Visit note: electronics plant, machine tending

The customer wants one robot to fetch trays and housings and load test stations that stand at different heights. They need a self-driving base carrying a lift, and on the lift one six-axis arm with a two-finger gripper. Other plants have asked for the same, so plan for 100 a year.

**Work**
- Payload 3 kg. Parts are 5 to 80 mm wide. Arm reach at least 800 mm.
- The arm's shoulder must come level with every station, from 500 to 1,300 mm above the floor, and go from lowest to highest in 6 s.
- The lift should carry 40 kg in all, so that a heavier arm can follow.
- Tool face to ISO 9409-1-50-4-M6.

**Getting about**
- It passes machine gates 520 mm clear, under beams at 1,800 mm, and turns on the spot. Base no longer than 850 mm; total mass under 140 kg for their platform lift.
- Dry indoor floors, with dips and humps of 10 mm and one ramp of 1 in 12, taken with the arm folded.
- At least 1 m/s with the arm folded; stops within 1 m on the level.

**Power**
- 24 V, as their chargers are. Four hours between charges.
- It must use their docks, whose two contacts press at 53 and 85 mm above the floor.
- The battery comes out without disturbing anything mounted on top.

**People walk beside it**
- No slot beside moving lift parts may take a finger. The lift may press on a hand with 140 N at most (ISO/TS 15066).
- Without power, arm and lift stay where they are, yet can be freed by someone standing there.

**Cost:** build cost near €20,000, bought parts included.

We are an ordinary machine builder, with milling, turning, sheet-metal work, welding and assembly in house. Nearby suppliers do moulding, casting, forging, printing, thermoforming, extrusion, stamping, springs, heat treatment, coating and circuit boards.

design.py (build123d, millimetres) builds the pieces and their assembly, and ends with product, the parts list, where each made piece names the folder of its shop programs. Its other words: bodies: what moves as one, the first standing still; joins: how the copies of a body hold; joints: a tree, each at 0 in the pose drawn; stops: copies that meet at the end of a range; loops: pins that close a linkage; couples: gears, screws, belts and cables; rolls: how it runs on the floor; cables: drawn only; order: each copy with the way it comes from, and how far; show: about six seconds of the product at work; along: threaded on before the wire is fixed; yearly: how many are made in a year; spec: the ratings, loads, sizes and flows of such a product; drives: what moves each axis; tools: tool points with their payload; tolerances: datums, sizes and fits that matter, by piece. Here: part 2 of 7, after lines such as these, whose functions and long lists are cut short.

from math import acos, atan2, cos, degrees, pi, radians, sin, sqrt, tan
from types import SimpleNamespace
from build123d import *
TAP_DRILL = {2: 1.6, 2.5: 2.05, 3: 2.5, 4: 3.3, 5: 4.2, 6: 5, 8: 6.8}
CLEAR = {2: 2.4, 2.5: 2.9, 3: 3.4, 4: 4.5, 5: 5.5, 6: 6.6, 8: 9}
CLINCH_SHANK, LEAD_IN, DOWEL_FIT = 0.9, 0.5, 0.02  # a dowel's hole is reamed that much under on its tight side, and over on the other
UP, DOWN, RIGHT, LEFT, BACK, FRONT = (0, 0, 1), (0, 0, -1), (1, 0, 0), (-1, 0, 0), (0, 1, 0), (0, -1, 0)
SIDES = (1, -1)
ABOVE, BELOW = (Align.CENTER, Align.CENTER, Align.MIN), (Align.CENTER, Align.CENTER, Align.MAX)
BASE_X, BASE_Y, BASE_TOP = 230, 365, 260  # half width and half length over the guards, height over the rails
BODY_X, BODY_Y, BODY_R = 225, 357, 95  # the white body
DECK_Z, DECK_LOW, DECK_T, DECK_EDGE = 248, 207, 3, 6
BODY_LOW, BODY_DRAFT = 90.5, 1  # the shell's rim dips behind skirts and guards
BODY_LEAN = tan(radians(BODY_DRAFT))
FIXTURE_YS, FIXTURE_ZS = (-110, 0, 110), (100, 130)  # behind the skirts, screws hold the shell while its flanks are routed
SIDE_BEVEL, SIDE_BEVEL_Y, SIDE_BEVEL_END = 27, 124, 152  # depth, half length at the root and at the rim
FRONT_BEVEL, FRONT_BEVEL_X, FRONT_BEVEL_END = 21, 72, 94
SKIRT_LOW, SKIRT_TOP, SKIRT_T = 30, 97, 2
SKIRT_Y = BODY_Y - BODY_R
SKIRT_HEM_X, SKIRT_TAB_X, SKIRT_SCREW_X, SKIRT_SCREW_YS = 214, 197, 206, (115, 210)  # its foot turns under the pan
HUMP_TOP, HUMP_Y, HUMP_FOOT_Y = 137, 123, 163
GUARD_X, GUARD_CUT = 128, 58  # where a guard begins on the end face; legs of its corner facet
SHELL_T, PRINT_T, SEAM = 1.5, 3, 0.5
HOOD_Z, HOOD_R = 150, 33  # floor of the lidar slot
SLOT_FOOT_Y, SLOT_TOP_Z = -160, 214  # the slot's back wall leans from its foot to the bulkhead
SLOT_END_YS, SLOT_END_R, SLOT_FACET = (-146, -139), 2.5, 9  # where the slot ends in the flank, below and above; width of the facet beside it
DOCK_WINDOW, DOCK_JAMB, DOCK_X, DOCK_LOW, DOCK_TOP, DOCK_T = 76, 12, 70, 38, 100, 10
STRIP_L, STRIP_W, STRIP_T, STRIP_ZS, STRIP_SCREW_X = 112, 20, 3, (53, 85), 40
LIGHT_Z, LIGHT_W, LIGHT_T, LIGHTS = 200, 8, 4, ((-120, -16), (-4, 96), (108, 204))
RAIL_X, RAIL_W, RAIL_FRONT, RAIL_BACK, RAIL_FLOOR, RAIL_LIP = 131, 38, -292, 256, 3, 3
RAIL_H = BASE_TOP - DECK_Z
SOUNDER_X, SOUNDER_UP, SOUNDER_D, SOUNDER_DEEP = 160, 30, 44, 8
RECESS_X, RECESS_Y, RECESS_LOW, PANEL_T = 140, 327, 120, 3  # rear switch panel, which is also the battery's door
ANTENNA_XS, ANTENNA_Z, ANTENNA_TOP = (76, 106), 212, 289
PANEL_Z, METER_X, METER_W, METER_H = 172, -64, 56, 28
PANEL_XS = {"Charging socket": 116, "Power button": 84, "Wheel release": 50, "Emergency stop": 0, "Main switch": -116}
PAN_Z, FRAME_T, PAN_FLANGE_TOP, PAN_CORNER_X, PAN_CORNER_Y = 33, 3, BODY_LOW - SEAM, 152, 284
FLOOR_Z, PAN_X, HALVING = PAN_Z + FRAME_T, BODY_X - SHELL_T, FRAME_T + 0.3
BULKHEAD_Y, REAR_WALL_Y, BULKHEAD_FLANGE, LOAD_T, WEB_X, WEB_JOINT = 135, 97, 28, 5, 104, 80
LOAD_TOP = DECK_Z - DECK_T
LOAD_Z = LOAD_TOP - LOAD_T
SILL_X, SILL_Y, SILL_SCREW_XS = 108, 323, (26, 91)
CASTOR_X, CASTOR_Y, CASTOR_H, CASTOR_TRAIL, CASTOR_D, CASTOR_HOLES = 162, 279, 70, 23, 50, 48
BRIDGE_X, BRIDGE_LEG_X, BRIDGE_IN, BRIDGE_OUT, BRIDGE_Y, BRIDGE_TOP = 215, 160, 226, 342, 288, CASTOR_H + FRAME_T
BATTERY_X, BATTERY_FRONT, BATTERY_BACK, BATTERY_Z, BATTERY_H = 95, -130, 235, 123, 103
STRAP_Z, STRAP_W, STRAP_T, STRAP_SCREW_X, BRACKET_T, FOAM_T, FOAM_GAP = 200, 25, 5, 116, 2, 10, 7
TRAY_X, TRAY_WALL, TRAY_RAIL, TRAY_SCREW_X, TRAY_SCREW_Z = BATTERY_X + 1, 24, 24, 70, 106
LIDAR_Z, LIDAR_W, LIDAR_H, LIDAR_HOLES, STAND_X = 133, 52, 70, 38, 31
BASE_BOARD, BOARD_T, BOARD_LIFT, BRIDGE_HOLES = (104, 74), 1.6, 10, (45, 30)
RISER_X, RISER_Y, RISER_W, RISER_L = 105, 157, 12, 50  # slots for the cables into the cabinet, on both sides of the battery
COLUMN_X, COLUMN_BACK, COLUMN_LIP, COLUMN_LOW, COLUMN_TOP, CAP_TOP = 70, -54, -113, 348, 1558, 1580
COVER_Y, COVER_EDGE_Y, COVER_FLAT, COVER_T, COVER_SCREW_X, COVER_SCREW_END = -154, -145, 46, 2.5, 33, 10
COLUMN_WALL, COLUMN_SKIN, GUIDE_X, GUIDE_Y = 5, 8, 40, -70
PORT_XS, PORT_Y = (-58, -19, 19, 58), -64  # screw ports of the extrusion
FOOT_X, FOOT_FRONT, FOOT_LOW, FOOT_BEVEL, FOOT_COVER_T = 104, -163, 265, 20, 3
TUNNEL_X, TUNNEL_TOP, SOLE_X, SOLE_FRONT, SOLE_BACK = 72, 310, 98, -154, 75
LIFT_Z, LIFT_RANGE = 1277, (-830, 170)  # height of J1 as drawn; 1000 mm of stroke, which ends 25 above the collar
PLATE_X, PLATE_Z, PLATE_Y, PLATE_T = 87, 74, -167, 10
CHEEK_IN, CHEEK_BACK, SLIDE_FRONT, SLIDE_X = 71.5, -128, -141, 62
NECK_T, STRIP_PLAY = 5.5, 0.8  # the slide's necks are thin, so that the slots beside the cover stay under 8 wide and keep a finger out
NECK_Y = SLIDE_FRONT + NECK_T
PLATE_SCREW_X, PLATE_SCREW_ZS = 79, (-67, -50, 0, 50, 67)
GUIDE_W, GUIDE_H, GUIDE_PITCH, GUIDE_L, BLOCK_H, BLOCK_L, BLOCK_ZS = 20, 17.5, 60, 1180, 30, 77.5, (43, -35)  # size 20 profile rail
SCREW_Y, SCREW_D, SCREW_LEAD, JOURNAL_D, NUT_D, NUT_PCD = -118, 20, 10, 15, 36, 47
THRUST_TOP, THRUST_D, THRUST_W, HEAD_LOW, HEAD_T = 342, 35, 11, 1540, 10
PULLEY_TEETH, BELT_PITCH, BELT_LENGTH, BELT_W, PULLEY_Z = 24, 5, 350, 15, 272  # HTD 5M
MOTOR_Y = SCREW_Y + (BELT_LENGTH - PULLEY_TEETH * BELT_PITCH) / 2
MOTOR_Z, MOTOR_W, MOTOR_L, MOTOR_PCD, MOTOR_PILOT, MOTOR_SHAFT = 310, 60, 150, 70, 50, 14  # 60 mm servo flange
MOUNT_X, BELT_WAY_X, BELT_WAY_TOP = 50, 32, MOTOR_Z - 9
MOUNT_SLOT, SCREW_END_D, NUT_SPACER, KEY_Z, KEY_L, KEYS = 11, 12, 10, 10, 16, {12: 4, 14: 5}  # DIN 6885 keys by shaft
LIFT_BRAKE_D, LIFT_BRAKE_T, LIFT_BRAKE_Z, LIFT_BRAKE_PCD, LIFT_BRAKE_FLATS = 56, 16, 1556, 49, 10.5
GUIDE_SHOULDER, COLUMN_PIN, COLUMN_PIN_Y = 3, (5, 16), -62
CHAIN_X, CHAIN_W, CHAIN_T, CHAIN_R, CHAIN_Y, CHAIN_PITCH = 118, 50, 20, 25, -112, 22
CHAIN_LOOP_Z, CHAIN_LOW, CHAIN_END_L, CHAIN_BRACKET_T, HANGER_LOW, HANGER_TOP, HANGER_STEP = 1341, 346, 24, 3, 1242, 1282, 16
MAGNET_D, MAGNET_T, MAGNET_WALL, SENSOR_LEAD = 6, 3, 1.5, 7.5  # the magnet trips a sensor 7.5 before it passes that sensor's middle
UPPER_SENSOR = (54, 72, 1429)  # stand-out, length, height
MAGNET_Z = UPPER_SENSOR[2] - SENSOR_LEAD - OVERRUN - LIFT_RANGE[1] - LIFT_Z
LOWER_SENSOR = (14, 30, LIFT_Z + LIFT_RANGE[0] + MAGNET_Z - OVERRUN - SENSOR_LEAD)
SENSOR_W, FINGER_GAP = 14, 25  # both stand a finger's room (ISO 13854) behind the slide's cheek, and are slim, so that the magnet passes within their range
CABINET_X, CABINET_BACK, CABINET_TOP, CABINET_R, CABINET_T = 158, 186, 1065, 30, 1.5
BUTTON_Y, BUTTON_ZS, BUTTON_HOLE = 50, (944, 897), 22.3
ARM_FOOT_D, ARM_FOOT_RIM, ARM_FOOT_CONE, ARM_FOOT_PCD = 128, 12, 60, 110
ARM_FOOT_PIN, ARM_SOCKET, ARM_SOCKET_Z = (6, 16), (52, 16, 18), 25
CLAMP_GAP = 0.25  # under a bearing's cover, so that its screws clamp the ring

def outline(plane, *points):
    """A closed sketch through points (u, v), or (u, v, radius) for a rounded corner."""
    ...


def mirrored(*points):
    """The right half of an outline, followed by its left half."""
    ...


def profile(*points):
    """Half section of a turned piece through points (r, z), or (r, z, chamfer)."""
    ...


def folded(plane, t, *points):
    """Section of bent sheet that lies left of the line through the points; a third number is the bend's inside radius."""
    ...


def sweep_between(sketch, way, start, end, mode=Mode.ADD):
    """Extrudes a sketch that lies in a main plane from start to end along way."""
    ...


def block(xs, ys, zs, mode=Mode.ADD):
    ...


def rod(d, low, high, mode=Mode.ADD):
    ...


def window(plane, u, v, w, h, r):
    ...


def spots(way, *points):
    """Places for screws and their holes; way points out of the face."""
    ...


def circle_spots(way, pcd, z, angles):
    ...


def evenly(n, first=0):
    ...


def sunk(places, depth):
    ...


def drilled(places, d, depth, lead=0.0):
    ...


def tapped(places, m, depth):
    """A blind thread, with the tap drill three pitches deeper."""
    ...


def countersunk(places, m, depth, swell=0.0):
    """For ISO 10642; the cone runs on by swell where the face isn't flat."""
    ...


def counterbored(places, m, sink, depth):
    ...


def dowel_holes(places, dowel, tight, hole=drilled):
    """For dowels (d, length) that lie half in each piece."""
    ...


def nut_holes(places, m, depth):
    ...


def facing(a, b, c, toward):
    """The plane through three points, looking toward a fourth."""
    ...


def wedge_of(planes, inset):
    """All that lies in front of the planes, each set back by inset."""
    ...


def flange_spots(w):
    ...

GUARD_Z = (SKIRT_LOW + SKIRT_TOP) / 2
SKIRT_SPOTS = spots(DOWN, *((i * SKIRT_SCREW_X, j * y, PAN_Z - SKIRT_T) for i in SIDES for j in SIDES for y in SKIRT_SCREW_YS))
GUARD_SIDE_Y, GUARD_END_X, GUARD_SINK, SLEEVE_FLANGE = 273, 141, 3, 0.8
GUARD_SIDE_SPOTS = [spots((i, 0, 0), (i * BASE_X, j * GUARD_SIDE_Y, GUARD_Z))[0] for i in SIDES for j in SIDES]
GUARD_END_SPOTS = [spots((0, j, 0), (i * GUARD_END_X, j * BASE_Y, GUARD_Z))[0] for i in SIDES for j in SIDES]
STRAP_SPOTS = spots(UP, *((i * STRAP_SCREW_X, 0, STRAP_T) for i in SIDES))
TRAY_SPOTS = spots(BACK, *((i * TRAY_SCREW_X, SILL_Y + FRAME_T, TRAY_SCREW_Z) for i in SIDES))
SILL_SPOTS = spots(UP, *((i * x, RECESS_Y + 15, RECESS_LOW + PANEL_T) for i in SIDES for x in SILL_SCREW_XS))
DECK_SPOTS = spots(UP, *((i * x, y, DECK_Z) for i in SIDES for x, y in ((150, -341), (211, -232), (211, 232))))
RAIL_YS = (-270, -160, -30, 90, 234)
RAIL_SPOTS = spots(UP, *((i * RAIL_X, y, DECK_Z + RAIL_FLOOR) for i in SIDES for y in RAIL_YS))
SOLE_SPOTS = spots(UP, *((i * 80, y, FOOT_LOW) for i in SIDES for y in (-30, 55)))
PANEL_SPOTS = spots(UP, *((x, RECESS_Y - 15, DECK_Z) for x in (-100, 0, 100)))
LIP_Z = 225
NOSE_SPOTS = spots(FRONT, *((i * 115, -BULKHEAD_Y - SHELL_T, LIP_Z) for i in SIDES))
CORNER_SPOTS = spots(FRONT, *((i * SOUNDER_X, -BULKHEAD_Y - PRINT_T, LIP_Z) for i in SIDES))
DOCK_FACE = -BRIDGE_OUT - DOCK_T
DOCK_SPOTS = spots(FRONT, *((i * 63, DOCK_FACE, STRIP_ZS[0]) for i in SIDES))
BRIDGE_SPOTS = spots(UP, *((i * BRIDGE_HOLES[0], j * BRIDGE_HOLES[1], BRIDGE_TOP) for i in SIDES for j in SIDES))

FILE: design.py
def make_castor_fork():
    """The wheel trails at -y."""
    axle = CASTOR_D / 2 - CASTOR_H
    with BuildPart() as fork:
        revolve(profile((5.1, -6.1), (20, -6.1), (20, -10.1), (5.1, -10.1)), Axis.Z)
        for i in SIDES:
            sweep_between(outline(Plane.YZ, (13, -10), (-13, -10), (-CASTOR_TRAIL - 9, axle + 6), (-CASTOR_TRAIL - 6, axle - 8), (-CASTOR_TRAIL + 8, axle - 8)), (i, 0, 0), 12.5, 14.5)
        with Locations(*spots(RIGHT, (0, -CASTOR_TRAIL, axle))):
            Cylinder(3, 33)
    return fork.part


def make_castor_wheel():
    with BuildPart() as wheel:
        revolve(outline(Plane.XZ, (3.05, -12.3), (8, -12.3), (8, -10), (CASTOR_D / 2, -10, 4), (CASTOR_D / 2, 10, 4), (8, 10), (8, 12.3), (3.05, 12.3)), Axis.Z)
    return wheel.part


# ======================================================================== base: supply and sensors
BATTERY_SOCKET_X, BATTERY_SOCKET_Z = -12, BATTERY_Z + 14
TRAY_FRONT = BATTERY_FRONT - FOAM_GAP


def make_battery():
    """A flat pack that slides out at the back; its socket and its handle are on that end."""
    with BuildPart() as pack:
        sweep_between(window(Plane.XZ, 0, BATTERY_Z + BATTERY_H / 2, 2 * BATTERY_X, BATTERY_H, 2), BACK, BATTERY_FRONT, BATTERY_BACK)
        block((BATTERY_SOCKET_X - 20, BATTERY_SOCKET_X + 20), (BATTERY_BACK, BATTERY_BACK + 18), (BATTERY_SOCKET_Z, BATTERY_SOCKET_Z + 22))  # keyed power socket
        sweep_between(folded(Plane.XY, 5, (45, BATTERY_BACK), (45, BATTERY_BACK + 24), (-45, BATTERY_BACK + 24), (-45, BATTERY_BACK)), UP, BATTERY_Z + 46, BATTERY_Z + 56)
    return pack.part


def make_battery_tray():
    """The pack slides on it all the way to the rear opening. It lies in the windows of both bulkheads, and is screwed to the sill."""
    t, top, relief = BRACKET_T, BATTERY_Z + TRAY_WALL, 2 * BRACKET_T + 1
    front, back = REAR_WALL_Y + 24, SILL_Y - 16
    with BuildPart() as tray:
        sweep_between(folded(Plane.XZ, t, (TRAY_X, top), (TRAY_X, BATTERY_Z), (-TRAY_X, BATTERY_Z), (-TRAY_X, top)), BACK, TRAY_FRONT + relief, SILL_Y - relief - t)
        sweep_between(folded(Plane.YZ, t, (SILL_Y, TRAY_SCREW_Z - 8), (SILL_Y, BATTERY_Z), (TRAY_FRONT, BATTERY_Z), (TRAY_FRONT, top)), RIGHT, relief - TRAY_X, TRAY_X - relief)
        sweep_between(window(Plane.XY, 0, (front + back) / 2, 2 * (TRAY_X - TRAY_RAIL), back - front, 12), UP, BATTERY_Z - t, BATTERY_Z, Mode.SUBTRACT)  # over the fuses
        nut_holes(TRAY_SPOTS, 4, FRAME_T + t)
    return tray.part


def make_battery_strap():
    """A bar across the pack's rear end. Its two pillars stay in the base, so that it comes off behind the rising cables."""
    with BuildPart() as strap:
        extrude(window(Plane.XY, 0, 0, 2 * STRAP_SCREW_X + 18, STRAP_W, 4), amount=STRAP_T, dir=UP)
        drilled(STRAP_SPOTS, CLEAR[6], STRAP_T)
    return strap.part


def make_battery_foam():
    """On the tray's front wall; the strap presses the pack into it by three tenths."""
    with BuildPart() as foam:
        Box(2 * BATTERY_X - 16, TRAY_WALL - 4, FOAM_T, align=ABOVE)
    return foam.part


LIDAR_SPOTS = spots(DOWN, *((i * LIDAR_HOLES / 2, j * LIDAR_HOLES / 2, LIDAR_Z - BRACKET_T) for i in SIDES for j in SIDES))


def make_lidar_stand():
    x, foot, top = STAND_X, BRIDGE_HOLES[0] + 7, LIDAR_Z - BRACKET_T
    with BuildPart() as stand:
        sweep_between(folded(Plane.XZ, BRACKET_T, (-foot, BRIDGE_TOP), (-x, BRIDGE_TOP), (-x, top), (x, top), (x, BRIDGE_TOP), (foot, BRIDGE_TOP)), BACK, -37.5, 37.5)
        drilled(LIDAR_SPOTS + sunk(BRIDGE_SPOTS, -BRACKET_T), CLEAR[3], BRACKET_T)
    return stand.part


def make_lidar():
    with BuildPart() as lidar:
        sweep_between(window(Plane.XY, 0, 0, LIDAR_W, LIDAR_W, 6), UP, 0, 30)
        revolve(profile((0, 30), (24, 30), (22, LIDAR_H - 8), (24, LIDAR_H - 8), (24, LIDAR_H, 2), (0, LIDAR_H)), Axis.Z)
        drilled([Pos(0, 0, BRACKET_T - LIDAR_Z) * p for p in LIDAR_SPOTS], 3, 6)
    return lidar.part


STRIP_SPOTS = spots(BACK, *((i * STRIP_SCREW_X, DOCK_FACE + DOCK_T, z) for z in STRIP_ZS for i in SIDES))


def make_dock_block():
    with BuildPart() as dock:
        sweep_between(window(Plane.XZ, 0, (DOCK_LOW + DOCK_TOP) / 2, 2 * DOCK_X, DOCK_TOP - DOCK_LOW, 3), BACK, DOCK_FACE, DOCK_FACE + DOCK_T)
        for z in STRIP_ZS:
            sweep_between(window(Plane.XZ, 0, z, STRIP_L + 0.4, STRIP_W + 0.4, 3.2), BACK, DOCK_FACE, DOCK_FACE + STRIP_T - 1, Mode.SUBTRACT)
        counterbored(STRIP_SPOTS, 3, 3, DOCK_T)
        countersunk(DOCK_SPOTS, 4, DOCK_T)
    return dock.part


def make_contact_strip():
    with BuildPart() as strip:
        extrude(window(Plane.XY, 0, 0, STRIP_L, STRIP_W, 3), amount=STRIP_T, dir=UP)
        drilled(spots(UP, *((i * STRIP_SCREW_X, 0, STRIP_T) for i in SIDES)), 3, STRIP_T)
    return strip.part


def make_base_board():
    with BuildPart() as board:
        extrude(window(Plane.XY, 0, 0, *BASE_BOARD, 3), amount=BOARD_T, dir=UP)
        drilled([Pos(0, 0, BOARD_T - BRIDGE_TOP) * p for p in BRIDGE_SPOTS], 3.2, BOARD_T)
    return board.part


# ======================================================================== base: covers
def flank_x(z):
    return BODY_X - (z - BODY_LOW) * BODY_LEAN


def drafted_block(inset, low, high):
    """The body's flanks and ends between two heights, set in by inset."""
    less = BODY_X - flank_x(low) + inset
    with BuildPart() as body:
        with BuildSketch(Plane.XY.offset(low)):
            RectangleRounded(2 * (BODY_X - less), 2 * (BODY_Y - less), BODY_R - less)
        extrude(amount=high - low, taper=BODY_DRAFT)
    return body.part


def whole_body(inset, low=BODY_LOW):
    """The white body as a solid, with all its faces set in by inset."""
    with BuildPart() as body:
        add(drafted_block(inset, low, DECK_Z - inset))
        for turn, edge, deep, root, rim in ((0, BODY_X, SIDE_BEVEL, SIDE_BEVEL_Y, SIDE_BEVEL_END), (180, BODY_X, SIDE_BEVEL, SIDE_BEVEL_Y, SIDE_BEVEL_END), (-90, BODY_Y, FRONT_BEVEL, FRONT_BEVEL_X, FRONT_BEVEL_END)):
            top, foot, out = (lambda j: (edge - deep, j * root, DECK_Z)), (lambda j: (edge, j * root, DECK_Z - deep)), (edge + 20, 0, DECK_Z + 20)
            planes = [facing(top(1), top(-1), foot(1), out), *(facing(top(j), foot(j), (edge, j * rim, DECK_Z), out) for j in SIDES)]
            wedge = wedge_of(planes, inset)
            add(Rot(0, 0, turn) * wedge.fillet(2 * DECK_EDGE + inset, wedge.edges().filter_by(Axis((0, 0, 0), (-1, 0, 1)))), mode=Mode.SUBTRACT)
        creases = [e for e in body.edges() if e.bounding_box().min.Z > DECK_LOW and not (e.geom_type == GeomType.LINE and abs(abs((e % 0.5).Z) - sqrt(0.5)) < 1e-4)]
        fillet(creases, DECK_EDGE - inset)
    return body.part


def light_windows(plane, inset=0):
    """Three lengths with slanted ends; the rear half of the last one is a thin tail."""
    h, r = LIGHT_W / 2, 1.1
    with BuildSketch(plane) as windows:
        for start, end in LIGHTS:
            middle = (start + end) / 2
            rear = [(middle, -h, r), (middle + h, 0, 4), (end - h, 0, r)] if end == LIGHTS[-1][1] else [(end - LIGHT_W, -h, r)]
            add(outline(Plane.XY, (start, -h, r), *rear, (end, h, r), (start + LIGHT_W, h, r)))
        if inset:
            offset(amount=-inset)
    return windows.sketch


LIGHT_X = flank_x(LIGHT_Z) - DECK_T


def slot_section():
    """The lidar's slot from the side; its floor rounds off into the brow of the nose."""
    out = -BASE_Y - 20
    return outline(Plane.YZ, (out, SKIRT_TOP), (-BODY_Y, SKIRT_TOP), (-BODY_Y, HOOD_Z, HOOD_R), (SLOT_END_YS[0], HOOD_Z, SLOT_END_R), (SLOT_END_YS[1], DECK_LOW, SLOT_END_R), (out, DECK_LOW))


def nose_gap():
    return outline(Plane.XZ, *mirrored((GUARD_X, SKIRT_LOW), (GUARD_X, DECK_LOW)))


def deck_openings():
    return {"opening for the sole": window(Plane.XY, 0, (SOLE_FRONT + SOLE_BACK) / 2, 2 * SOLE_X + 2, SOLE_BACK - SOLE_FRONT + 2, 7),
            **{f"{side} cable slot": window(Plane.XY, i * RISER_X, RISER_Y, RISER_W, RISER_L, 5.5) for i, side in zip(SIDES, ("right", "left"))},
            "recess for the switch panel": window(Plane.XY, 0, BODY_Y, 2 * (RECESS_X + SEAM), 2 * (BODY_Y - RECESS_Y), 6)}


def rear_opening():
    return window(Plane.XZ, 0, DECK_Z, 2 * (RECESS_X + SEAM), 2 * (DECK_Z - RECESS_LOW + SEAM), 6)


def make_body_shell():
    """Deck, flanks and rear in one skin. Under the slot, the flanks run on round the front corners as far as the nose."""
    with BuildPart() as shell:
        add(whole_body(0))
        add(whole_body(DECK_T), mode=Mode.SUBTRACT)
        sweep_between(slot_section(), RIGHT, -BASE_X, BASE_X, Mode.SUBTRACT)
        sweep_between(nose_gap(), FRONT, SKIRT_Y, BASE_Y, Mode.SUBTRACT)
        sweep_between(light_windows(Plane.YZ.shift_origin((0, 0, LIGHT_Z))), RIGHT, -BASE_X, BASE_X, Mode.SUBTRACT)
        sweep_between(rear_opening(), BACK, BODY_Y - 2 * DECK_EDGE, BODY_Y, Mode.SUBTRACT)
        for opening in deck_openings().values():
            sweep_between(opening, UP, LOAD_Z, DECK_Z, Mode.SUBTRACT)
        countersunk(DECK_SPOTS + PANEL_SPOTS, 3, DECK_T)
        drilled(RAIL_SPOTS, CLEAR[5], RAIL_FLOOR + DECK_T)
        for i in SIDES:
            drilled(spots((i, 0, 0), *((i * BODY_X, y, z) for y in FIXTURE_YS for z in FIXTURE_ZS)), CLEAR[5], 2 * DECK_T)
    return shell.part


def deck_rail_section():
    return mirrored((RAIL_W / 2, 0), (RAIL_W / 2, RAIL_H, 1.5), (4.1, RAIL_H, 0.5), (4.1, RAIL_H - RAIL_LIP, 0.5), (8, RAIL_H - RAIL_LIP, 0.5), (8, RAIL_FLOOR, 0.5))


def make_deck_rail():
    with BuildPart() as rail:
        sweep_between(outline(Plane.XZ, *deck_rail_section()), BACK, RAIL_FRONT, RAIL_BACK)
        for i in SIDES:
            sweep_between(window(Plane.XZ, i * 13.5, RAIL_H / 2, 5, RAIL_H - 6, 1), BACK, RAIL_FRONT, RAIL_BACK, Mode.SUBTRACT)
        drilled(spots(UP, *((0, y, RAIL_FLOOR) for y in RAIL_YS)), CLEAR[4], RAIL_FLOOR)
    return rail.part


def make_slot_nut():
    with BuildPart() as nut:
        Box(14, 16, 3.5, align=BELOW)
        Box(7.8, 16, 2.5, align=ABOVE)
        Hole(2.5)
    return nut.part


SLOT_TOP_Y = -BULKHEAD_Y - SHELL_T
SLOT_LEAN = degrees(atan2(SLOT_TOP_Y - SLOT_FOOT_Y, SLOT_TOP_Z - HOOD_Z))
SLOT_WALL = Plane((0, SLOT_FOOT_Y, HOOD_Z), x_dir=RIGHT, z_dir=(0, -cos(radians(SLOT_LEAN)), sin(radians(SLOT_LEAN))))
SOUNDER_SPOTS = spots(UP, *((i * (SOUNDER_D / 2 + 5), 0, 2) for i in SIDES))


def make_nose():
    with BuildPart() as nose:
        sweep_between(folded(Plane.YZ, SHELL_T, (SLOT_TOP_Y, LIP_Z + 8), (SLOT_TOP_Y, SLOT_TOP_Z), (SLOT_FOOT_Y, HOOD_Z), (-BODY_Y, HOOD_Z, HOOD_R - SHELL_T), (-BODY_Y, PAN_Z)), RIGHT, 2 * SEAM - GUARD_X, GUARD_X - 2 * SEAM)
        block((-PAN_CORNER_X, PAN_CORNER_X), (-BODY_Y, SHELL_T - BODY_Y), (PAN_Z + 8, PAN_FLANGE_TOP))  # ears under the guards
        sweep_between(window(Plane.XZ, 0, 0, 2 * DOCK_WINDOW, 2 * DOCK_TOP + 2, 3), FRONT, BODY_Y - SHELL_T, BODY_Y, Mode.SUBTRACT)
        for i in SIDES:  # the dock's window has its sides turned in
            jamb = (i * (DOCK_WINDOW + 2), -BODY_Y), (i * (DOCK_WINDOW - 2 * SHELL_T), -BODY_Y), (i * (DOCK_WINDOW - 2 * SHELL_T), DOCK_JAMB - BODY_Y)
            sweep_between(folded(Plane.XY, SHELL_T, *jamb[::-i]), UP, DOCK_LOW, DOCK_TOP - 3)
        sweep_between(window(Plane.XY, 0, -BRIDGE_Y, LIDAR_W + 3, LIDAR_W + 3, 7), UP, HOOD_Z - SHELL_T, HOOD_Z, Mode.SUBTRACT)
        drilled(GUARD_END_SPOTS[1::2], CLEAR[4], 12)
        drilled(NOSE_SPOTS, CLEAR[4], SHELL_T)
    return nose.part


def corner_body(inset):
    """The right front corner as a solid, within the shell's wall, with its outer faces set in by inset."""
    lean, back, top = tan(radians(SLOT_LEAN)), -BULKHEAD_Y - 3 + 2 * inset, DECK_LOW - SEAM + inset
    wall = lambda z: SLOT_FOOT_Y + (z - HOOD_Z) * lean + inset / cos(radians(SLOT_LEAN))
    edge = lambda z: flank_x(z) - DECK_T
    with BuildPart() as corner:
        add(drafted_block(DECK_T + SEAM + inset, PAN_FLANGE_TOP - inset, top))
        block((GUARD_X - inset, BASE_X), (-BASE_Y, back), (0, DECK_Z), Mode.INTERSECT)
        sweep_between(outline(Plane.YZ, (inset - BODY_Y, 0), (inset - BODY_Y, HOOD_Z - inset, HOOD_R - inset), (wall(HOOD_Z - inset), HOOD_Z - inset), (wall(top + 20), top + 20), (0, top + 20), (0, 0)), RIGHT, 0, BASE_X, Mode.INTERSECT)
        facet = facing((edge(SLOT_TOP_Z), SLOT_END_YS[1], SLOT_TOP_Z), (edge(HOOD_Z), SLOT_END_YS[0], HOOD_Z), (edge(HOOD_Z) - SLOT_FACET, SLOT_FOOT_Y, HOOD_Z), (BASE_X + 50, -200, HOOD_Z))
        add(wedge_of([facet, Plane((BODY_X, SLOT_FOOT_Y, HOOD_Z))], inset), mode=Mode.SUBTRACT)
    return corner.part


def make_right_corner():
    """Floor and back wall of the slot beside the nose. Its side stands on the pan's flange, and backs the shell."""
    inside = PAN_X - FRAME_T - 0.2
    with BuildPart() as shell:
        add(corner_body(0))
        add(corner_body(PRINT_T), mode=Mode.SUBTRACT)
        block((inside - PRINT_T, inside), (-220, -180), (PAN_FLANGE_TOP - 10, SKIRT_TOP))  # tongue inside that flange
        sweep_between(outline(Plane.YZ, (-BULKHEAD_Y - 6, DECK_LOW - 7), (-BULKHEAD_Y, DECK_LOW - 7), (-BULKHEAD_Y, LIP_Z + 8), (-BULKHEAD_Y - PRINT_T, LIP_Z + 8), (-BULKHEAD_Y - PRINT_T, DECK_LOW + 2)), RIGHT, SOUNDER_X - 20, SOUNDER_X + 20)
        seat = SLOT_WALL.location * Pos(SOUNDER_X, SOUNDER_UP)
        drilled([seat], SOUNDER_D - 7, PRINT_T, 1)
        with Locations(*(seat * p for p in sunk(SOUNDER_SPOTS, 3))):
            Cylinder(3.5, 7, align=BELOW)  # bosses
        drilled([seat * p for p in SOUNDER_SPOTS], 2.3, 10)
        drilled(CORNER_SPOTS[:1], CLEAR[4], 4)
    return shell.part


def make_left_corner():
    with BuildPart() as shell:
        add(mirror(make_right_corner(), Plane.YZ, mode=Mode.PRIVATE))
    return shell.part


def make_sounder():
    r = SOUNDER_D / 2
    with BuildPart() as sounder:
        revolve(profile((0, -SOUNDER_DEEP), (r - 4, -SOUNDER_DEEP), (r - 4, 0), (r, 0), (r, 4, 1), (r - 5, 4), (r - 7, 1.5), (0, 2.5)), Axis.Z)
        with BuildSketch():
            SlotOverall(SOUNDER_D + 18, 9)
        extrude(amount=2)
        drilled(SOUNDER_SPOTS, 3.2, 2)
    return sounder.part


def make_light_bar():
    """Its back is z = 0, and x runs along the robot."""
    start, end = LIGHTS[0][0] - 8, LIGHTS[-1][1] + 8
    with BuildPart() as bar:
        block((start, end), (-6, 6), (0, LIGHT_T))
        extrude(light_windows(Plane.XY.offset(LIGHT_T), 0.3), amount=DECK_T, dir=UP)
    return bar.part


def make_left_light_bar():
    with BuildPart() as bar:
        add(mirror(make_light_bar(), Plane.XZ, mode=Mode.PRIVATE))
    return bar.part


def make_led_strip():
    with BuildPart() as strip:
        block((LIGHTS[0][0], LIGHTS[-1][1]), (-4, 4), (-2, 0))
    return strip.part


def make_skirt():
    """Drawn on the right. Its foot turns under the pan: narrow past the wheels, and wide at the screws."""
    end, low, (near, far) = SKIRT_Y - SEAM, PAN_Z - SKIRT_T, SKIRT_SCREW_YS
    with BuildPart() as skirt:
        sweep_between(folded(Plane.XZ, SKIRT_T, (SKIRT_HEM_X, low), (BODY_X + SKIRT_T, low), (BODY_X + SKIRT_T, GUARD_Z)), BACK, -end, end)
        sweep_between(outline(Plane.YZ, *mirrored((end, GUARD_Z), (end, SKIRT_TOP, 1), (HUMP_FOOT_Y, SKIRT_TOP, 10), (HUMP_Y, HUMP_TOP, 10))), RIGHT, BODY_X, BODY_X + SKIRT_T)
        for j in SIDES:
            sweep_between(outline(Plane.XY, (SKIRT_HEM_X, j * (near - 20)), (SKIRT_TAB_X, j * (near - 10), 5), (SKIRT_TAB_X, j * (far + 10), 5), (SKIRT_HEM_X, j * (far + 20))), UP, low, PAN_Z)
        drilled(SKIRT_SPOTS[:4], CLEAR[4], SKIRT_T)
    return skirt.part


def make_corner_guard():
    """Drawn at the right rear corner, about its middle height; turned over, it fits the left."""
    h, rebate = (SKIRT_TOP - SKIRT_LOW) / 2, PAN_FLANGE_TOP - GUARD_Z
    with BuildPart() as guard:
        sweep_between(outline(Plane.XY, (GUARD_X, BODY_Y), (GUARD_X, BASE_Y, 2), (BASE_X - GUARD_CUT, BASE_Y, 6), (BASE_X, BASE_Y - GUARD_CUT, 6), (BASE_X, SKIRT_Y, 2), (PAN_X, SKIRT_Y),
                              (PAN_X, PAN_CORNER_Y + 3), (PAN_CORNER_X + 2, BODY_Y)), UP, -h, h)
        sweep_between(outline(Plane.XY, (PAN_CORNER_X + 2, BODY_Y - 6), (PAN_CORNER_X + 10, BASE_Y - 7, 3), (BASE_X - GUARD_CUT - 1, BASE_Y - 7, 3), (BASE_X - 7, BASE_Y - GUARD_CUT - 1, 3),
                              (BASE_X - 7, PAN_CORNER_Y + 10, 3), (PAN_X - 6, PAN_CORNER_Y + 4)), UP, 4 - rebate, rebate - 4, Mode.SUBTRACT)  # hollow behind
        for way in (UP, DOWN):  # rebate for the shell's rim
            sweep_between(window(Plane.XY, 0, 0, 2 * BODY_X, 2 * BODY_Y, BODY_R), way, rebate, h, Mode.SUBTRACT)
        places = [Pos(0, 0, -GUARD_Z) * p for p in (GUARD_SIDE_SPOTS[0], GUARD_END_SPOTS[0])]
        drilled(places, CLEAR[5], 9)
        drilled(places, 11, GUARD_SINK)
    return guard.part


def make_switch_panel():
    """Screwed along both long edges, under the load plate and on the sill, so that it bears a kick on the emergency stop."""
    t, x, y, rim, relief = PANEL_T, RECESS_X - 1, RECESS_Y - PANEL_T, BODY_Y - 3, 2 * PANEL_T + 1
    with BuildPart() as panel:
        sweep_between(folded(Plane.YZ, t, (y - 22, LOAD_Z - t), (y, LOAD_Z - t), (y, RECESS_LOW), (rim, RECESS_LOW)), RIGHT, relief - x, x - relief)
        sweep_between(folded(Plane.XY, t, (-x, rim), (-x, y), (x, y), (x, rim)), UP, RECESS_LOW + relief, LOAD_Z - relief)
        drilled(spots(BACK, *((u, RECESS_Y, PANEL_Z) for u in PANEL_XS.values())), BUTTON_HOLE, t)
        drilled(spots(BACK, *((u, RECESS_Y, ANTENNA_Z) for u in ANTENNA_XS)), 6.5, t)
        sweep_between(window(Plane.XZ, METER_X, PANEL_Z, METER_W + 0.4, METER_H + 0.4, 1), BACK, y, RECESS_Y, Mode.SUBTRACT)
        drilled(SILL_SPOTS, CLEAR[4], t)
        nut_holes(PANEL_SPOTS, 3, DECK_T + LOAD_T + t)
    return panel.part


def make_panel_device(head_d, head_h, cap_d, cap_h):
    """A button, switch or socket for a 22 mm hole; the panel's face is z = 0."""
    with BuildPart() as device:
        revolve(profile((0, -36), (9, -36), (9, -16), (11, -16), (11, 0), (head_d / 2, 0), (head_d / 2, head_h, 0.8), (0, head_h)), Axis.Z)
        revolve(profile((0, head_h), (cap_d / 2, head_h), (cap_d / 2, head_h + cap_h, 1.5), (0, head_h + cap_h)), Axis.Z)
    return device.part


def make_meter():
    with BuildPart() as meter:
        Box(METER_W + 5, METER_H + 5, 3, align=ABOVE)
        Box(METER_W - 0.4, METER_H - 0.4, 24, align=BELOW)
        for i in SIDES:  # snap barbs
            sweep_between(outline(Plane.XZ, (i * (METER_W / 2 - 1), -PANEL_T - 0.05), (i * (METER_W / 2 + 0.7), -PANEL_T - 0.05), (i * (METER_W / 2 - 1), -14)), BACK, -4, 4)
    return meter.part


def make_antenna():
    """Right-angle whip; the panel's face is z = 0, and the whip rises along +y."""
    with BuildPart() as antenna:
        revolve(profile((0, -8), (3, -8), (3, 0), (5, 0), (5, 23, 1), (0, 23)), Axis.Z)
        with Locations(Plane((0, 0, 18), z_dir=BACK)):
            Cone(4.5, 3.5, ANTENNA_TOP - ANTENNA_Z, align=ABOVE)
    return antenna.part


# ======================================================================== lift
GUIDE_LOW = COLUMN_LOW + 6
GUIDE_ZS = [20 + GUIDE_PITCH * k for k in range(20)]
GUIDE_SINK = 8.5
GUIDE_SPOTS = spots(FRONT, *((i * GUIDE_X, GUIDE_Y, GUIDE_LOW + z) for i in SIDES for z in GUIDE_ZS))
BRACE_SPOTS = spots(BACK, *((i * GUIDE_X, COLUMN_BACK + CABINET_T, GUIDE_LOW + z + GUIDE_PITCH / 2) for i in SIDES for z in (GUIDE_ZS[4], GUIDE_ZS[10])))
COVER_SPOTS = spots(FRONT, *((i * COVER_SCREW_X, COVER_Y, z) for z in (COLUMN_LOW + COVER_SCREW_END, COLUMN_TOP - COVER_SCREW_END) for i in SIDES))
PORT_LOW_SPOTS = spots(DOWN, *((x, PORT_Y, TUNNEL_TOP + 10) for x in PORT_XS))
PORT_TOP_SPOTS = spots(UP, *((x, PORT_Y, COLUMN_TOP + HEAD_T) for x in PORT_XS))
FOOT_SPOTS = spots(DOWN, *((i * 86, y, LOAD_TOP + 9) for i in SIDES for y in (-136, -74)))
FOOT_COVER_SPOTS = spots(FRONT, *((i * 90, FOOT_FRONT, FOOT_LOW + 23) for i in SIDES))
THRUST_SPOTS = [Pos(0, SCREW_Y) * p for p in circle_spots(UP, 45, COLUMN_LOW, evenly(4, 45))]
MOUNT_SPOTS = spots(UP, *((i * 41, MOTOR_Y + j * 20, MOTOR_Z) for i in SIDES for j in SIDES))
MOTOR_SPOTS = circle_spots(UP, MOTOR_PCD, 0, evenly(4, 45))
BUFFER_X = 46
BUFFER_SPOTS = spots(UP, *((i * BUFFER_X, SCREW_Y, COLUMN_LOW) for i in SIDES)) + spots(DOWN, *((i * BUFFER_X, SCREW_Y, HEAD_LOW) for i in SIDES))
CAP_SPOTS = [spots((i, 0, 0), (i * (COLUMN_X + 1), -132, COLUMN_TOP + HEAD_T / 2))[0] for i in SIDES]
SENSOR_Y, GROOVE_MID = CHEEK_BACK + FINGER_GAP + SENSOR_W / 2, -84
ANCHOR_Y = CHAIN_Y + CHAIN_R + CHAIN_T / 2

ANCHOR_SPOTS = spots(RIGHT, *((COLUMN_X + CHAIN_BRACKET_T, ANCHOR_Y - 17, COLUMN_LOW + z) for z in (12, 30)))
CHAIN_LOW_SPOTS = spots(BACK, *((CHAIN_X + i * 15, ANCHOR_Y + CHAIN_BRACKET_T, COLUMN_LOW + 14) for i in SIDES))
HANGER_Y = CHAIN_Y - CHAIN_R - CHAIN_T / 2 - 4.1
HANGER_SPOTS = spots(RIGHT, *((PLATE_X + CHAIN_BRACKET_T, -134, z) for z in (HANGER_LOW + 12, HANGER_TOP - 8)))
CHAIN_END_SPOTS = spots(FRONT, *((CHAIN_X + i * 15, HANGER_Y - CHAIN_BRACKET_T, HANGER_LOW + 8) for i in SIDES))
PLATE_SPOTS = spots(FRONT, *((i * PLATE_SCREW_X, PLATE_Y, z) for i in SIDES for z in PLATE_SCREW_ZS))
SLIDE_BACK = GUIDE_Y - BLOCK_H
BLOCK_SPOTS = spots(FRONT, *((i * GUIDE_X + u * 16, SLIDE_FRONT, z + v * 18) for i in SIDES for z in BLOCK_ZS for u in SIDES for v in SIDES))
NUT_SPOTS = circle_spots(DOWN, NUT_PCD, -10, (30, 150, 210, 330))
ARM_FOOT_SPOTS = circle_spots(UP, ARM_FOOT_PCD, ARM_FOOT_RIM, evenly(4))
ARM_FOOT_PIN_SPOTS = circle_spots(DOWN, ARM_FOOT_PCD, 0, (45, 225))
ARM_FOOT_AT = Location(Plane((0, PLATE_Y, 0), x_dir=RIGHT, z_dir=FRONT))
ARM_SOCKET_AT = ARM_FOOT_AT * Pos(0, ARM_SOCKET_Z)
PLATE_GROOVE_Z = -32
MAGNET_SPOT = spots(LEFT, (-SLIDE_X, SLIDE_BACK - MAGNET_WALL - MAGNET_D / 2, MAGNET_Z))[0]  # read through the column's wall
LIFT_BRAKE_AT = Pos(0, SCREW_Y, LIFT_BRAKE_Z)
LIFT_BRAKE_SPOTS = circle_spots(UP, LIFT_BRAKE_PCD, LIFT_BRAKE_T, (90, 210, 330))
BRAKE_LEAD_X, BRAKE_LEAD_Y, BRAKE_LEAD_Z = -56, -79, HEAD_LOW + 5


def column_pin_spots(way, z):
    return spots(way, *((i * GUIDE_X, COLUMN_PIN_Y, z) for i in SIDES))


def sensor_spots(sensor):
    out, length, z = sensor
    return spots(LEFT, *((-COLUMN_X - out, SENSOR_Y, z + j * (length / 2 - 6)) for j in SIDES))


def column_section(stock=0):
    """Channel with two rail seats and a groove in each side. The right seat has the shoulder that sets the leading rail."""
    x, inside, floor, edge = COLUMN_X, COLUMN_X - COLUMN_WALL, COLUMN_BACK - COLUMN_SKIN, GUIDE_X - GUIDE_W / 2
    points = mirrored((x, COLUMN_BACK, 4), (x, GROOVE_MID + 2, 0.5), (x - 1.5, GROOVE_MID + 2, 0.5), (x - 1.5, GROOVE_MID - 2, 0.5), (x, GROOVE_MID - 2, 0.5), (x, COLUMN_LIP, 0.5), (inside, COLUMN_LIP, 0.5),
                      (inside, GUIDE_Y + 1, 2), (GUIDE_X + 12, GUIDE_Y + 1), (GUIDE_X + 12, GUIDE_Y - stock), (GUIDE_X - 12, GUIDE_Y - stock), (GUIDE_X - 12, GUIDE_Y + 1), (12, GUIDE_Y + 1, 1), (12, floor, 2))
    points[10:12] = (edge + stock, GUIDE_Y - stock), (edge + stock, GUIDE_Y - GUIDE_SHOULDER), (edge - 4, GUIDE_Y - GUIDE_SHOULDER, 0.5), (edge - 4, GUIDE_Y + 1, 0.5)
    return outline(Plane.XY, *points)


def make_column():
    with BuildPart() as column:
        sweep_between(column_section(), UP, COLUMN_LOW, COLUMN_TOP)
        drilled(spots(UP, *((x, PORT_Y, COLUMN_TOP) for x in PORT_XS)), TAP_DRILL[6], COLUMN_TOP)
        drilled(spots(UP, *((x, PORT_Y, COLUMN_TOP) for x in PORT_XS)) + spots(DOWN, *((x, PORT_Y, COLUMN_LOW) for x in PORT_XS)), 6, 20)
        dowel_holes(column_pin_spots(DOWN, COLUMN_LOW) + column_pin_spots(UP, COLUMN_TOP), COLUMN_PIN, False)
        drilled(spots(LEFT, (-COLUMN_X, GROOVE_MID, BRAKE_LEAD_Z)), 9, COLUMN_WALL)
        tapped(GUIDE_SPOTS, 5, 10)
        tapped(sunk(BRACE_SPOTS, CABINET_T), 5, 10)
        drilled(sunk(ANCHOR_SPOTS, CHAIN_BRACKET_T), 4, COLUMN_WALL)
        drilled([p for s in (UPPER_SENSOR, LOWER_SENSOR) for p in sunk(sensor_spots(s), s[0])], 3, COLUMN_WALL)
    return column.part


def cover_section():
    return outline(Plane.XY, *mirrored((COVER_FLAT, COVER_Y, 40), (COLUMN_X, COVER_EDGE_Y, 0.8), (COLUMN_X, COVER_EDGE_Y + COVER_T + 0.2, 0.8), (COVER_FLAT - 0.4, COVER_Y + COVER_T, 40 - COVER_T)))


def make_front_cover():
    with BuildPart() as cover:
        sweep_between(cover_section(), UP, COLUMN_LOW + SEAM, COLUMN_TOP - SEAM)
        drilled(COVER_SPOTS, CLEAR[4], COVER_T)
    return cover.part


STRIP_TOP = HEAD_LOW - 6


def slot_strip_section():
    t, edge = 2, NECK_Y + STRIP_PLAY - COLUMN_LIP
    return outline(Plane.XY, (0, 0), (0, edge), (-t, edge), (-t, -t), (-COLUMN_WALL - t, -t), (-COLUMN_WALL - t, 8), (-COLUMN_WALL, 8), (-COLUMN_WALL, 0))


def make_slot_strip():
    """Narrows the slot beside the cover to a finger guard, and hooks behind the column's lip; origin at that lip's outer corner."""
    with BuildPart() as strip:
        extrude(slot_strip_section(), amount=STRIP_TOP - COLUMN_LOW - 1, dir=UP)
    return strip.part


def make_guide_rail():
    """Lies along z; the seat is y = 0."""
    w = GUIDE_W / 2
    with BuildPart() as rail:
        extrude(outline(Plane.XY, *mirrored((w, 0), (w, -6), (7.3, -8), (7.3, -11), (w, -13), (w, -16), (w - 1.5, -GUIDE_H))), amount=GUIDE_L, dir=UP)
        places = spots(FRONT, *((0, -GUIDE_H, z) for z in GUIDE_ZS))
        drilled(places, 6, GUIDE_H)
        drilled(places, 9.5, GUIDE_SINK)
    return rail.part


GUIDE_BLOCK_SPOTS = spots(FRONT, *((u * 16, -BLOCK_H, v * 18) for u in SIDES for v in SIDES))


def make_guide_block():
    w = GUIDE_W / 2 + 0.05
    with BuildPart() as carriage:
        sweep_between(outline(Plane.XY, *mirrored((22, -BLOCK_H), (22, -4.6), (w, -4.6), (w, -6.05), (7.4, -8.05), (7.4, -10.95), (w, -12.95), (w, -GUIDE_H - 0.05))), UP, -BLOCK_L / 2, BLOCK_L / 2)
        drilled(GUIDE_BLOCK_SPOTS, 5, 7)
    return carriage.part


def key_seat(d, low):
    """Cuts the seat of a pulley's key into a shaft; the pulley's lower face is at low."""
    w = KEYS[d]
    sweep_between(window(Plane.XZ, 0, low + KEY_Z + KEY_L / 2, w, KEY_L, w / 2 - 0.01), BACK, d / 2 - 0.6 * w, d, Mode.SUBTRACT)


def make_key(d):
    """Drawn in its pulley, on the +y side."""
    w = KEYS[d]
    with BuildPart() as key:
        sweep_between(window(Plane.XZ, 0, KEY_Z + KEY_L / 2, w, KEY_L, w / 2 - 0.01), BACK, d / 2 - 0.6 * w, d / 2 + 0.4 * w)
    return key.part


def make_ball_screw():
    """Its shoulder on the thrust bearings is z = 0. The ball track isn't drawn"""
    j, r, top, end, stub = JOURNAL_D / 2, SCREW_END_D / 2, HEAD_LOW + 3 - THRUST_TOP, PULLEY_Z - THRUST_TOP, LIFT_BRAKE_Z - 1 - THRUST_TOP
    with BuildPart() as screw:
        revolve(profile((0, end), (r, end, LEAD_IN), (r, -40), (j, -40, LEAD_IN), (j, 0), (SCREW_D / 2, 0), (SCREW_D / 2, top, 1), (j, top), (j, stub, LEAD_IN), (r, stub), (r, stub + 13, LEAD_IN), (0, stub + 13)), Axis.Z)
        key_seat(SCREW_END_D, end)
        for i in SIDES:  # flats for the brake
            block((i * LIFT_BRAKE_FLATS / 2, i * j), (-j, j), (stub + 1, stub + 13), Mode.SUBTRACT)
    return screw.part


def make_lift_brake():
    """Spring-applied, on the ball screw itself, so that it holds the carriage without the belt; it stands on z = 0."""
    r = LIFT_BRAKE_D / 2
    with BuildPart() as brake:
        revolve(profile((8, 0), (r, 0, LEAD_IN), (r, LIFT_BRAKE_T, LEAD_IN), (8, LIFT_BRAKE_T), (8, 7.1), (21, 7.1), (21, 2.9), (8, 2.9)), Axis.Z)
        drilled(LIFT_BRAKE_SPOTS, CLEAR[3], LIFT_BRAKE_T)
    return brake.part


def make_lift_brake_disc():
    with BuildPart() as disc:
        rod(41, 3, 7)
        with BuildSketch():
            Circle(SCREW_END_D / 2 + 0.03)
            Rectangle(LIFT_BRAKE_FLATS + 0.06, LIFT_BRAKE_D, mode=Mode.INTERSECT)
        extrude(amount=LIFT_BRAKE_T, mode=Mode.SUBTRACT)
    return disc.part


def make_ball_nut():
    """The flange bears on z = 0."""
    with BuildPart() as nut:
        rod(58, -10, 0)
        block((-30, 30), (-22, 22), (-10, 0), Mode.INTERSECT)
        revolve(profile((0, 0), (NUT_D / 2 - 0.01, 0), (NUT_D / 2 - 0.01, 47, 0.8), (0, 47)), Axis.Z)
        Hole(SCREW_D / 2 + 0.1)
        drilled(NUT_SPOTS, CLEAR[5], 10)
    return nut.part


BLOCK_SINK = 26


def make_slide():
    """Drawn about the height of J1. Its cheeks reach round both edges of the front cover, on necks that pass the slot strips."""
    face = PLATE_Y + PLATE_T
    with BuildPart() as slide:
        sweep_between(outline(Plane.XY, *mirrored((CHEEK_IN, SLIDE_FRONT), (CHEEK_IN, face), (PLATE_X, face), (PLATE_X, CHEEK_BACK), (CHEEK_IN, CHEEK_BACK), (CHEEK_IN, NECK_Y),
                                                  (SLIDE_X, NECK_Y), (SLIDE_X, SLIDE_BACK), (16, SLIDE_BACK), (16, SLIDE_BACK + 5))), UP, -PLATE_Z, PLATE_Z)
        with Locations((0, SCREW_Y)):
            rod(SCREW_D + 4, -PLATE_Z, PLATE_Z, Mode.SUBTRACT)
            rod(NUT_D, -PLATE_Z, 50 - PLATE_Z, Mode.SUBTRACT)
            with Locations((0, 0, -PLATE_Z)):
                Cone(NUT_D / 2 + LEAD_IN, NUT_D / 2, LEAD_IN, align=ABOVE, mode=Mode.SUBTRACT)
        tapped([Pos(0, SCREW_Y, 10 - PLATE_Z) * p for p in NUT_SPOTS], 5, 10)
        counterbored(BLOCK_SPOTS, 5, BLOCK_SINK, SLIDE_BACK - SLIDE_FRONT)
        tapped(sunk(PLATE_SPOTS, PLATE_T), 5, 12)
        tapped([Pos(0, 0, -LIFT_Z) * p for p in sunk(HANGER_SPOTS, CHAIN_BRACKET_T)], 3, 7)
        drilled([MAGNET_SPOT], MAGNET_D + 0.1, MAGNET_T)
    return slide.part


def make_carriage_plate():
    with BuildPart() as plate:
        sweep_between(window(Plane.XZ, 0, 0, 2 * PLATE_X, 2 * PLATE_Z, 2), BACK, PLATE_Y, PLATE_Y + PLATE_T)
        counterbored(PLATE_SPOTS, 5, 5.4, PLATE_T)
        drilled([ARM_FOOT_AT * p for p in ARM_FOOT_SPOTS], 6, ARM_FOOT_RIM + PLATE_T)
        drilled([ARM_FOOT_AT * p * Rot(180, 0, 0) for p in ARM_FOOT_PIN_SPOTS], ARM_FOOT_PIN[0] - DOWEL_FIT, PLATE_T)
        drilled([ARM_SOCKET_AT * p for p in flange_spots(ARM_SOCKET[0])], 4, 2 + PLATE_T)
        drilled(spots(FRONT, *((i * x, PLATE_Y, j * z) for i in SIDES for j in SIDES for x, z in ((59, 50), (35, 60)))), 4, PLATE_T)  # spare threads for other arms
        sweep_between(window(Plane.XZ, 0, -12, 30, 52, 10), BACK, PLATE_Y, PLATE_Y + PLATE_T, Mode.SUBTRACT)  # cable way
        block((0, PLATE_X), (PLATE_Y + PLATE_T - 5, PLATE_Y + PLATE_T), (PLATE_GROOVE_Z + 4, PLATE_GROOVE_Z + 13), Mode.SUBTRACT)
    return plate.part


def make_sole_plate():
    with BuildPart() as sole:
        sweep_between(window(Plane.XY, 0, (SOLE_FRONT + SOLE_BACK) / 2, 2 * SOLE_X, SOLE_BACK - SOLE_FRONT, 6), UP, LOAD_TOP, FOOT_LOW)
        sweep_between(window(Plane.XY, 0, -97, 120, 94, 12), UP, LOAD_TOP, FOOT_LOW, Mode.SUBTRACT)  # room to slip the belt under the screw's pulley
        counterbored(sunk(FOOT_SPOTS, -9), 8, 9, FOOT_LOW - LOAD_TOP)
        counterbored(SOLE_SPOTS, 8, 9, FOOT_LOW - LOAD_TOP)
        tapped(sunk(MOUNT_SPOTS, MOTOR_Z - FOOT_LOW), 5, 12)
    return sole.part


def foot_outline():
    return outline(Plane.XZ, *mirrored((FOOT_X, FOOT_LOW, 3), (FOOT_X, COLUMN_LOW - FOOT_BEVEL, 6), (FOOT_X - FOOT_BEVEL, COLUMN_LOW, 6)))


def make_column_foot():
    """The white collar: it carries the column and the thrust bearings, and the belt runs under it."""
    front, seat, lug = FOOT_FRONT + FOOT_COVER_T, THRUST_TOP - 2 * THRUST_W, COVER_Y + COVER_T
    with BuildPart() as foot:
        sweep_between(foot_outline(), BACK, front, COLUMN_BACK)
        block((-COVER_FLAT + 6, COVER_FLAT - 6), (lug, lug + 6), (COLUMN_LOW, COLUMN_LOW + 16))  # lug for the front cover
        sweep_between(window(Plane.XY, 0, -90, 2 * TUNNEL_X, 116, 12), UP, FOOT_LOW, TUNNEL_TOP, Mode.SUBTRACT)
        block((-MOUNT_X, MOUNT_X), (front, SCREW_Y), (FOOT_LOW, TUNNEL_TOP), Mode.SUBTRACT)  # belt and pulley are reached behind the foot cover
        with Locations((0, SCREW_Y)):
            rod(THRUST_D - 5, TUNNEL_TOP, seat, Mode.SUBTRACT)
            rod(THRUST_D, seat, THRUST_TOP, Mode.SUBTRACT)
            rod(54.4, THRUST_TOP - CLAMP_GAP, COLUMN_LOW, Mode.SUBTRACT)
            with Locations((0, 0, THRUST_TOP - CLAMP_GAP)):
                Cone(THRUST_D / 2, THRUST_D / 2 + LEAD_IN, LEAD_IN, align=BELOW, mode=Mode.SUBTRACT)
        tapped(sunk(THRUST_SPOTS, COLUMN_LOW - THRUST_TOP), 4, 10)
        counterbored(sunk(PORT_LOW_SPOTS, -10), 6, 10, COLUMN_LOW - TUNNEL_TOP)
        tapped(sunk(FOOT_SPOTS, FOOT_LOW - LOAD_TOP - 9), 8, 17)
        tapped(sunk(FOOT_COVER_SPOTS, FOOT_COVER_T), 4, 9)
        tapped(BUFFER_SPOTS[:2], 6, 20)
        dowel_holes(column_pin_spots(UP, COLUMN_LOW), COLUMN_PIN, True)
        drilled(sunk(COVER_SPOTS[:2], COVER_T), 4, 6)
    return foot.part


def make_foot_cover():
    with BuildPart() as cover:
        sweep_between(foot_outline(), BACK, FOOT_FRONT, FOOT_FRONT + FOOT_COVER_T)
        drilled(FOOT_COVER_SPOTS, CLEAR[4], FOOT_COVER_T)
    return cover.part


def make_thrust_ring():
    t = COLUMN_LOW - THRUST_TOP
    with BuildPart() as ring:
        revolve(profile((14, 0), (27, 0, LEAD_IN), (27, t, LEAD_IN), (11, t, LEAD_IN), (11, 1.5), (14, 1.5)), Axis.Z)
        countersunk([Pos(0, -SCREW_Y, -THRUST_TOP) * p for p in THRUST_SPOTS], 4, t)
    return ring.part


def make_lock_nut():
    with BuildPart() as nut:
        revolve(profile((JOURNAL_D / 2, 0), (10.5, 0), (12.5, -1), (12.5, -7), (JOURNAL_D / 2, -7)), Axis.Z)
        with Locations((0, 0, -4)):
            with PolarLocations(12.5, 4):
                Box(4, 4, 8, mode=Mode.SUBTRACT)
    return nut.part


PULLEY_R, PULLEY_SCREW_Z = PULLEY_TEETH * BELT_PITCH / (2 * pi), 24


def make_pulley(bore, flange):
    """Only the motor's pulley has flanges, so that the belt slides onto the screw's."""
    r, w = PULLEY_R - 0.57, KEYS[bore]
    with BuildPart() as pulley:
        revolve(profile((bore / 2, 0), (r, 0, LEAD_IN), (r, 20, LEAD_IN), (13.5, 20), (13.5, 28), (bore / 2, 28)), Axis.Z)
        with BuildSketch():
            with PolarLocations(r - 0.6, PULLEY_TEETH):
                Circle(1.55)
        extrude(amount=20, mode=Mode.SUBTRACT)
        for z in (0, 18.5) * flange:
            revolve(profile((14, z), (21, z), (21, z + 1.5), (14, z + 1.5)), Axis.Z)
        block((-w / 2, w / 2), (0, bore / 2 + 0.4 * w + 0.2), (0, 28), Mode.SUBTRACT)
        drilled(spots(BACK, (0, 14, PULLEY_SCREW_Z)), 5, 14 - bore / 2 - 0.4 * w)
    return pulley.part


def make_belt():
    """Drawn over the tooth tips, without its teeth"""
    span = MOTOR_Y - SCREW_Y
    with BuildPart() as belt:
        with BuildSketch():
            with Locations((0, span / 2)):
                SlotCenterToCenter(span, 2 * (PULLEY_R + 1.17), rotation=90)
                SlotCenterToCenter(span, 2 * (PULLEY_R - 0.57), rotation=90, mode=Mode.SUBTRACT)
        extrude(amount=BELT_W)
    return belt.part


def make_motor_mount():
    """Also the belt's guard; its four slots slacken the belt for fitting, and set its tension."""
    front, back = COLUMN_BACK + CABINET_T + 1.5, MOTOR_Y + MOTOR_W / 2 + 3
    with BuildPart() as mount:
        sweep_between(outline(Plane.XY, *mirrored((MOUNT_X, front, 4), (MOUNT_X, back, 4))), UP, FOOT_LOW, MOTOR_Z)
        sweep_between(outline(Plane.XY, *mirrored((BELT_WAY_X, front), (BELT_WAY_X, back - 5, 12))), UP, FOOT_LOW, BELT_WAY_TOP, Mode.SUBTRACT)
        with Locations((0, MOTOR_Y)):
            rod(MOTOR_PILOT, FOOT_LOW, MOTOR_Z, Mode.SUBTRACT)
            with Locations((0, 0, MOTOR_Z)):
                Cone(MOTOR_PILOT / 2, MOTOR_PILOT / 2 + LEAD_IN, LEAD_IN, align=BELOW, mode=Mode.SUBTRACT)
        drilled([Pos(0, MOTOR_Y, MOTOR_Z) * p for p in MOTOR_SPOTS], 5, MOTOR_Z - BELT_WAY_TOP)
        with BuildSketch():
            with Locations(*((p.position.X, p.position.Y) for p in MOUNT_SPOTS)):
                SlotOverall(MOUNT_SLOT, CLEAR[5], rotation=90)
        extrude(amount=MOTOR_Z, mode=Mode.SUBTRACT)
    return mount.part


def make_servo_case():
    """The flange's face is z = 0 and the shaft hangs below it."""
    with BuildPart() as case:
        extrude(window(Plane.XY, 0, 0, MOTOR_W, MOTOR_W, 4), amount=7, dir=UP)
        half, cut = MOTOR_W / 2, 21
        sweep_between(outline(Plane.XY, *mirrored((half - cut, -half), (half, cut - half), (half, half - cut), (half - cut, half))), UP, 7, MOTOR_L)
        rod(MOTOR_PILOT - 0.02, -3, 0)
        block((-9, 9), (half - 1, half + 14), (MOTOR_L - 70, MOTOR_L - 10))  # power, brake and encoder sockets
        drilled(sunk(MOTOR_SPOTS, -7), CLEAR[5], 7)
        rod(MOTOR_SHAFT + 0.2, -3, 10.1, Mode.SUBTRACT)
        rod(32.6, 9.9, 90.1, Mode.SUBTRACT)
    return case.part


def make_servo_rotor():
    with BuildPart() as rotor:
        revolve(profile((0, -30), (MOTOR_SHAFT / 2, -30, LEAD_IN), (MOTOR_SHAFT / 2, 10), (16, 10), (16, 90), (0, 90)), Axis.Z)
        key_seat(MOTOR_SHAFT, PULLEY_Z - MOTOR_Z)
    return rotor.part
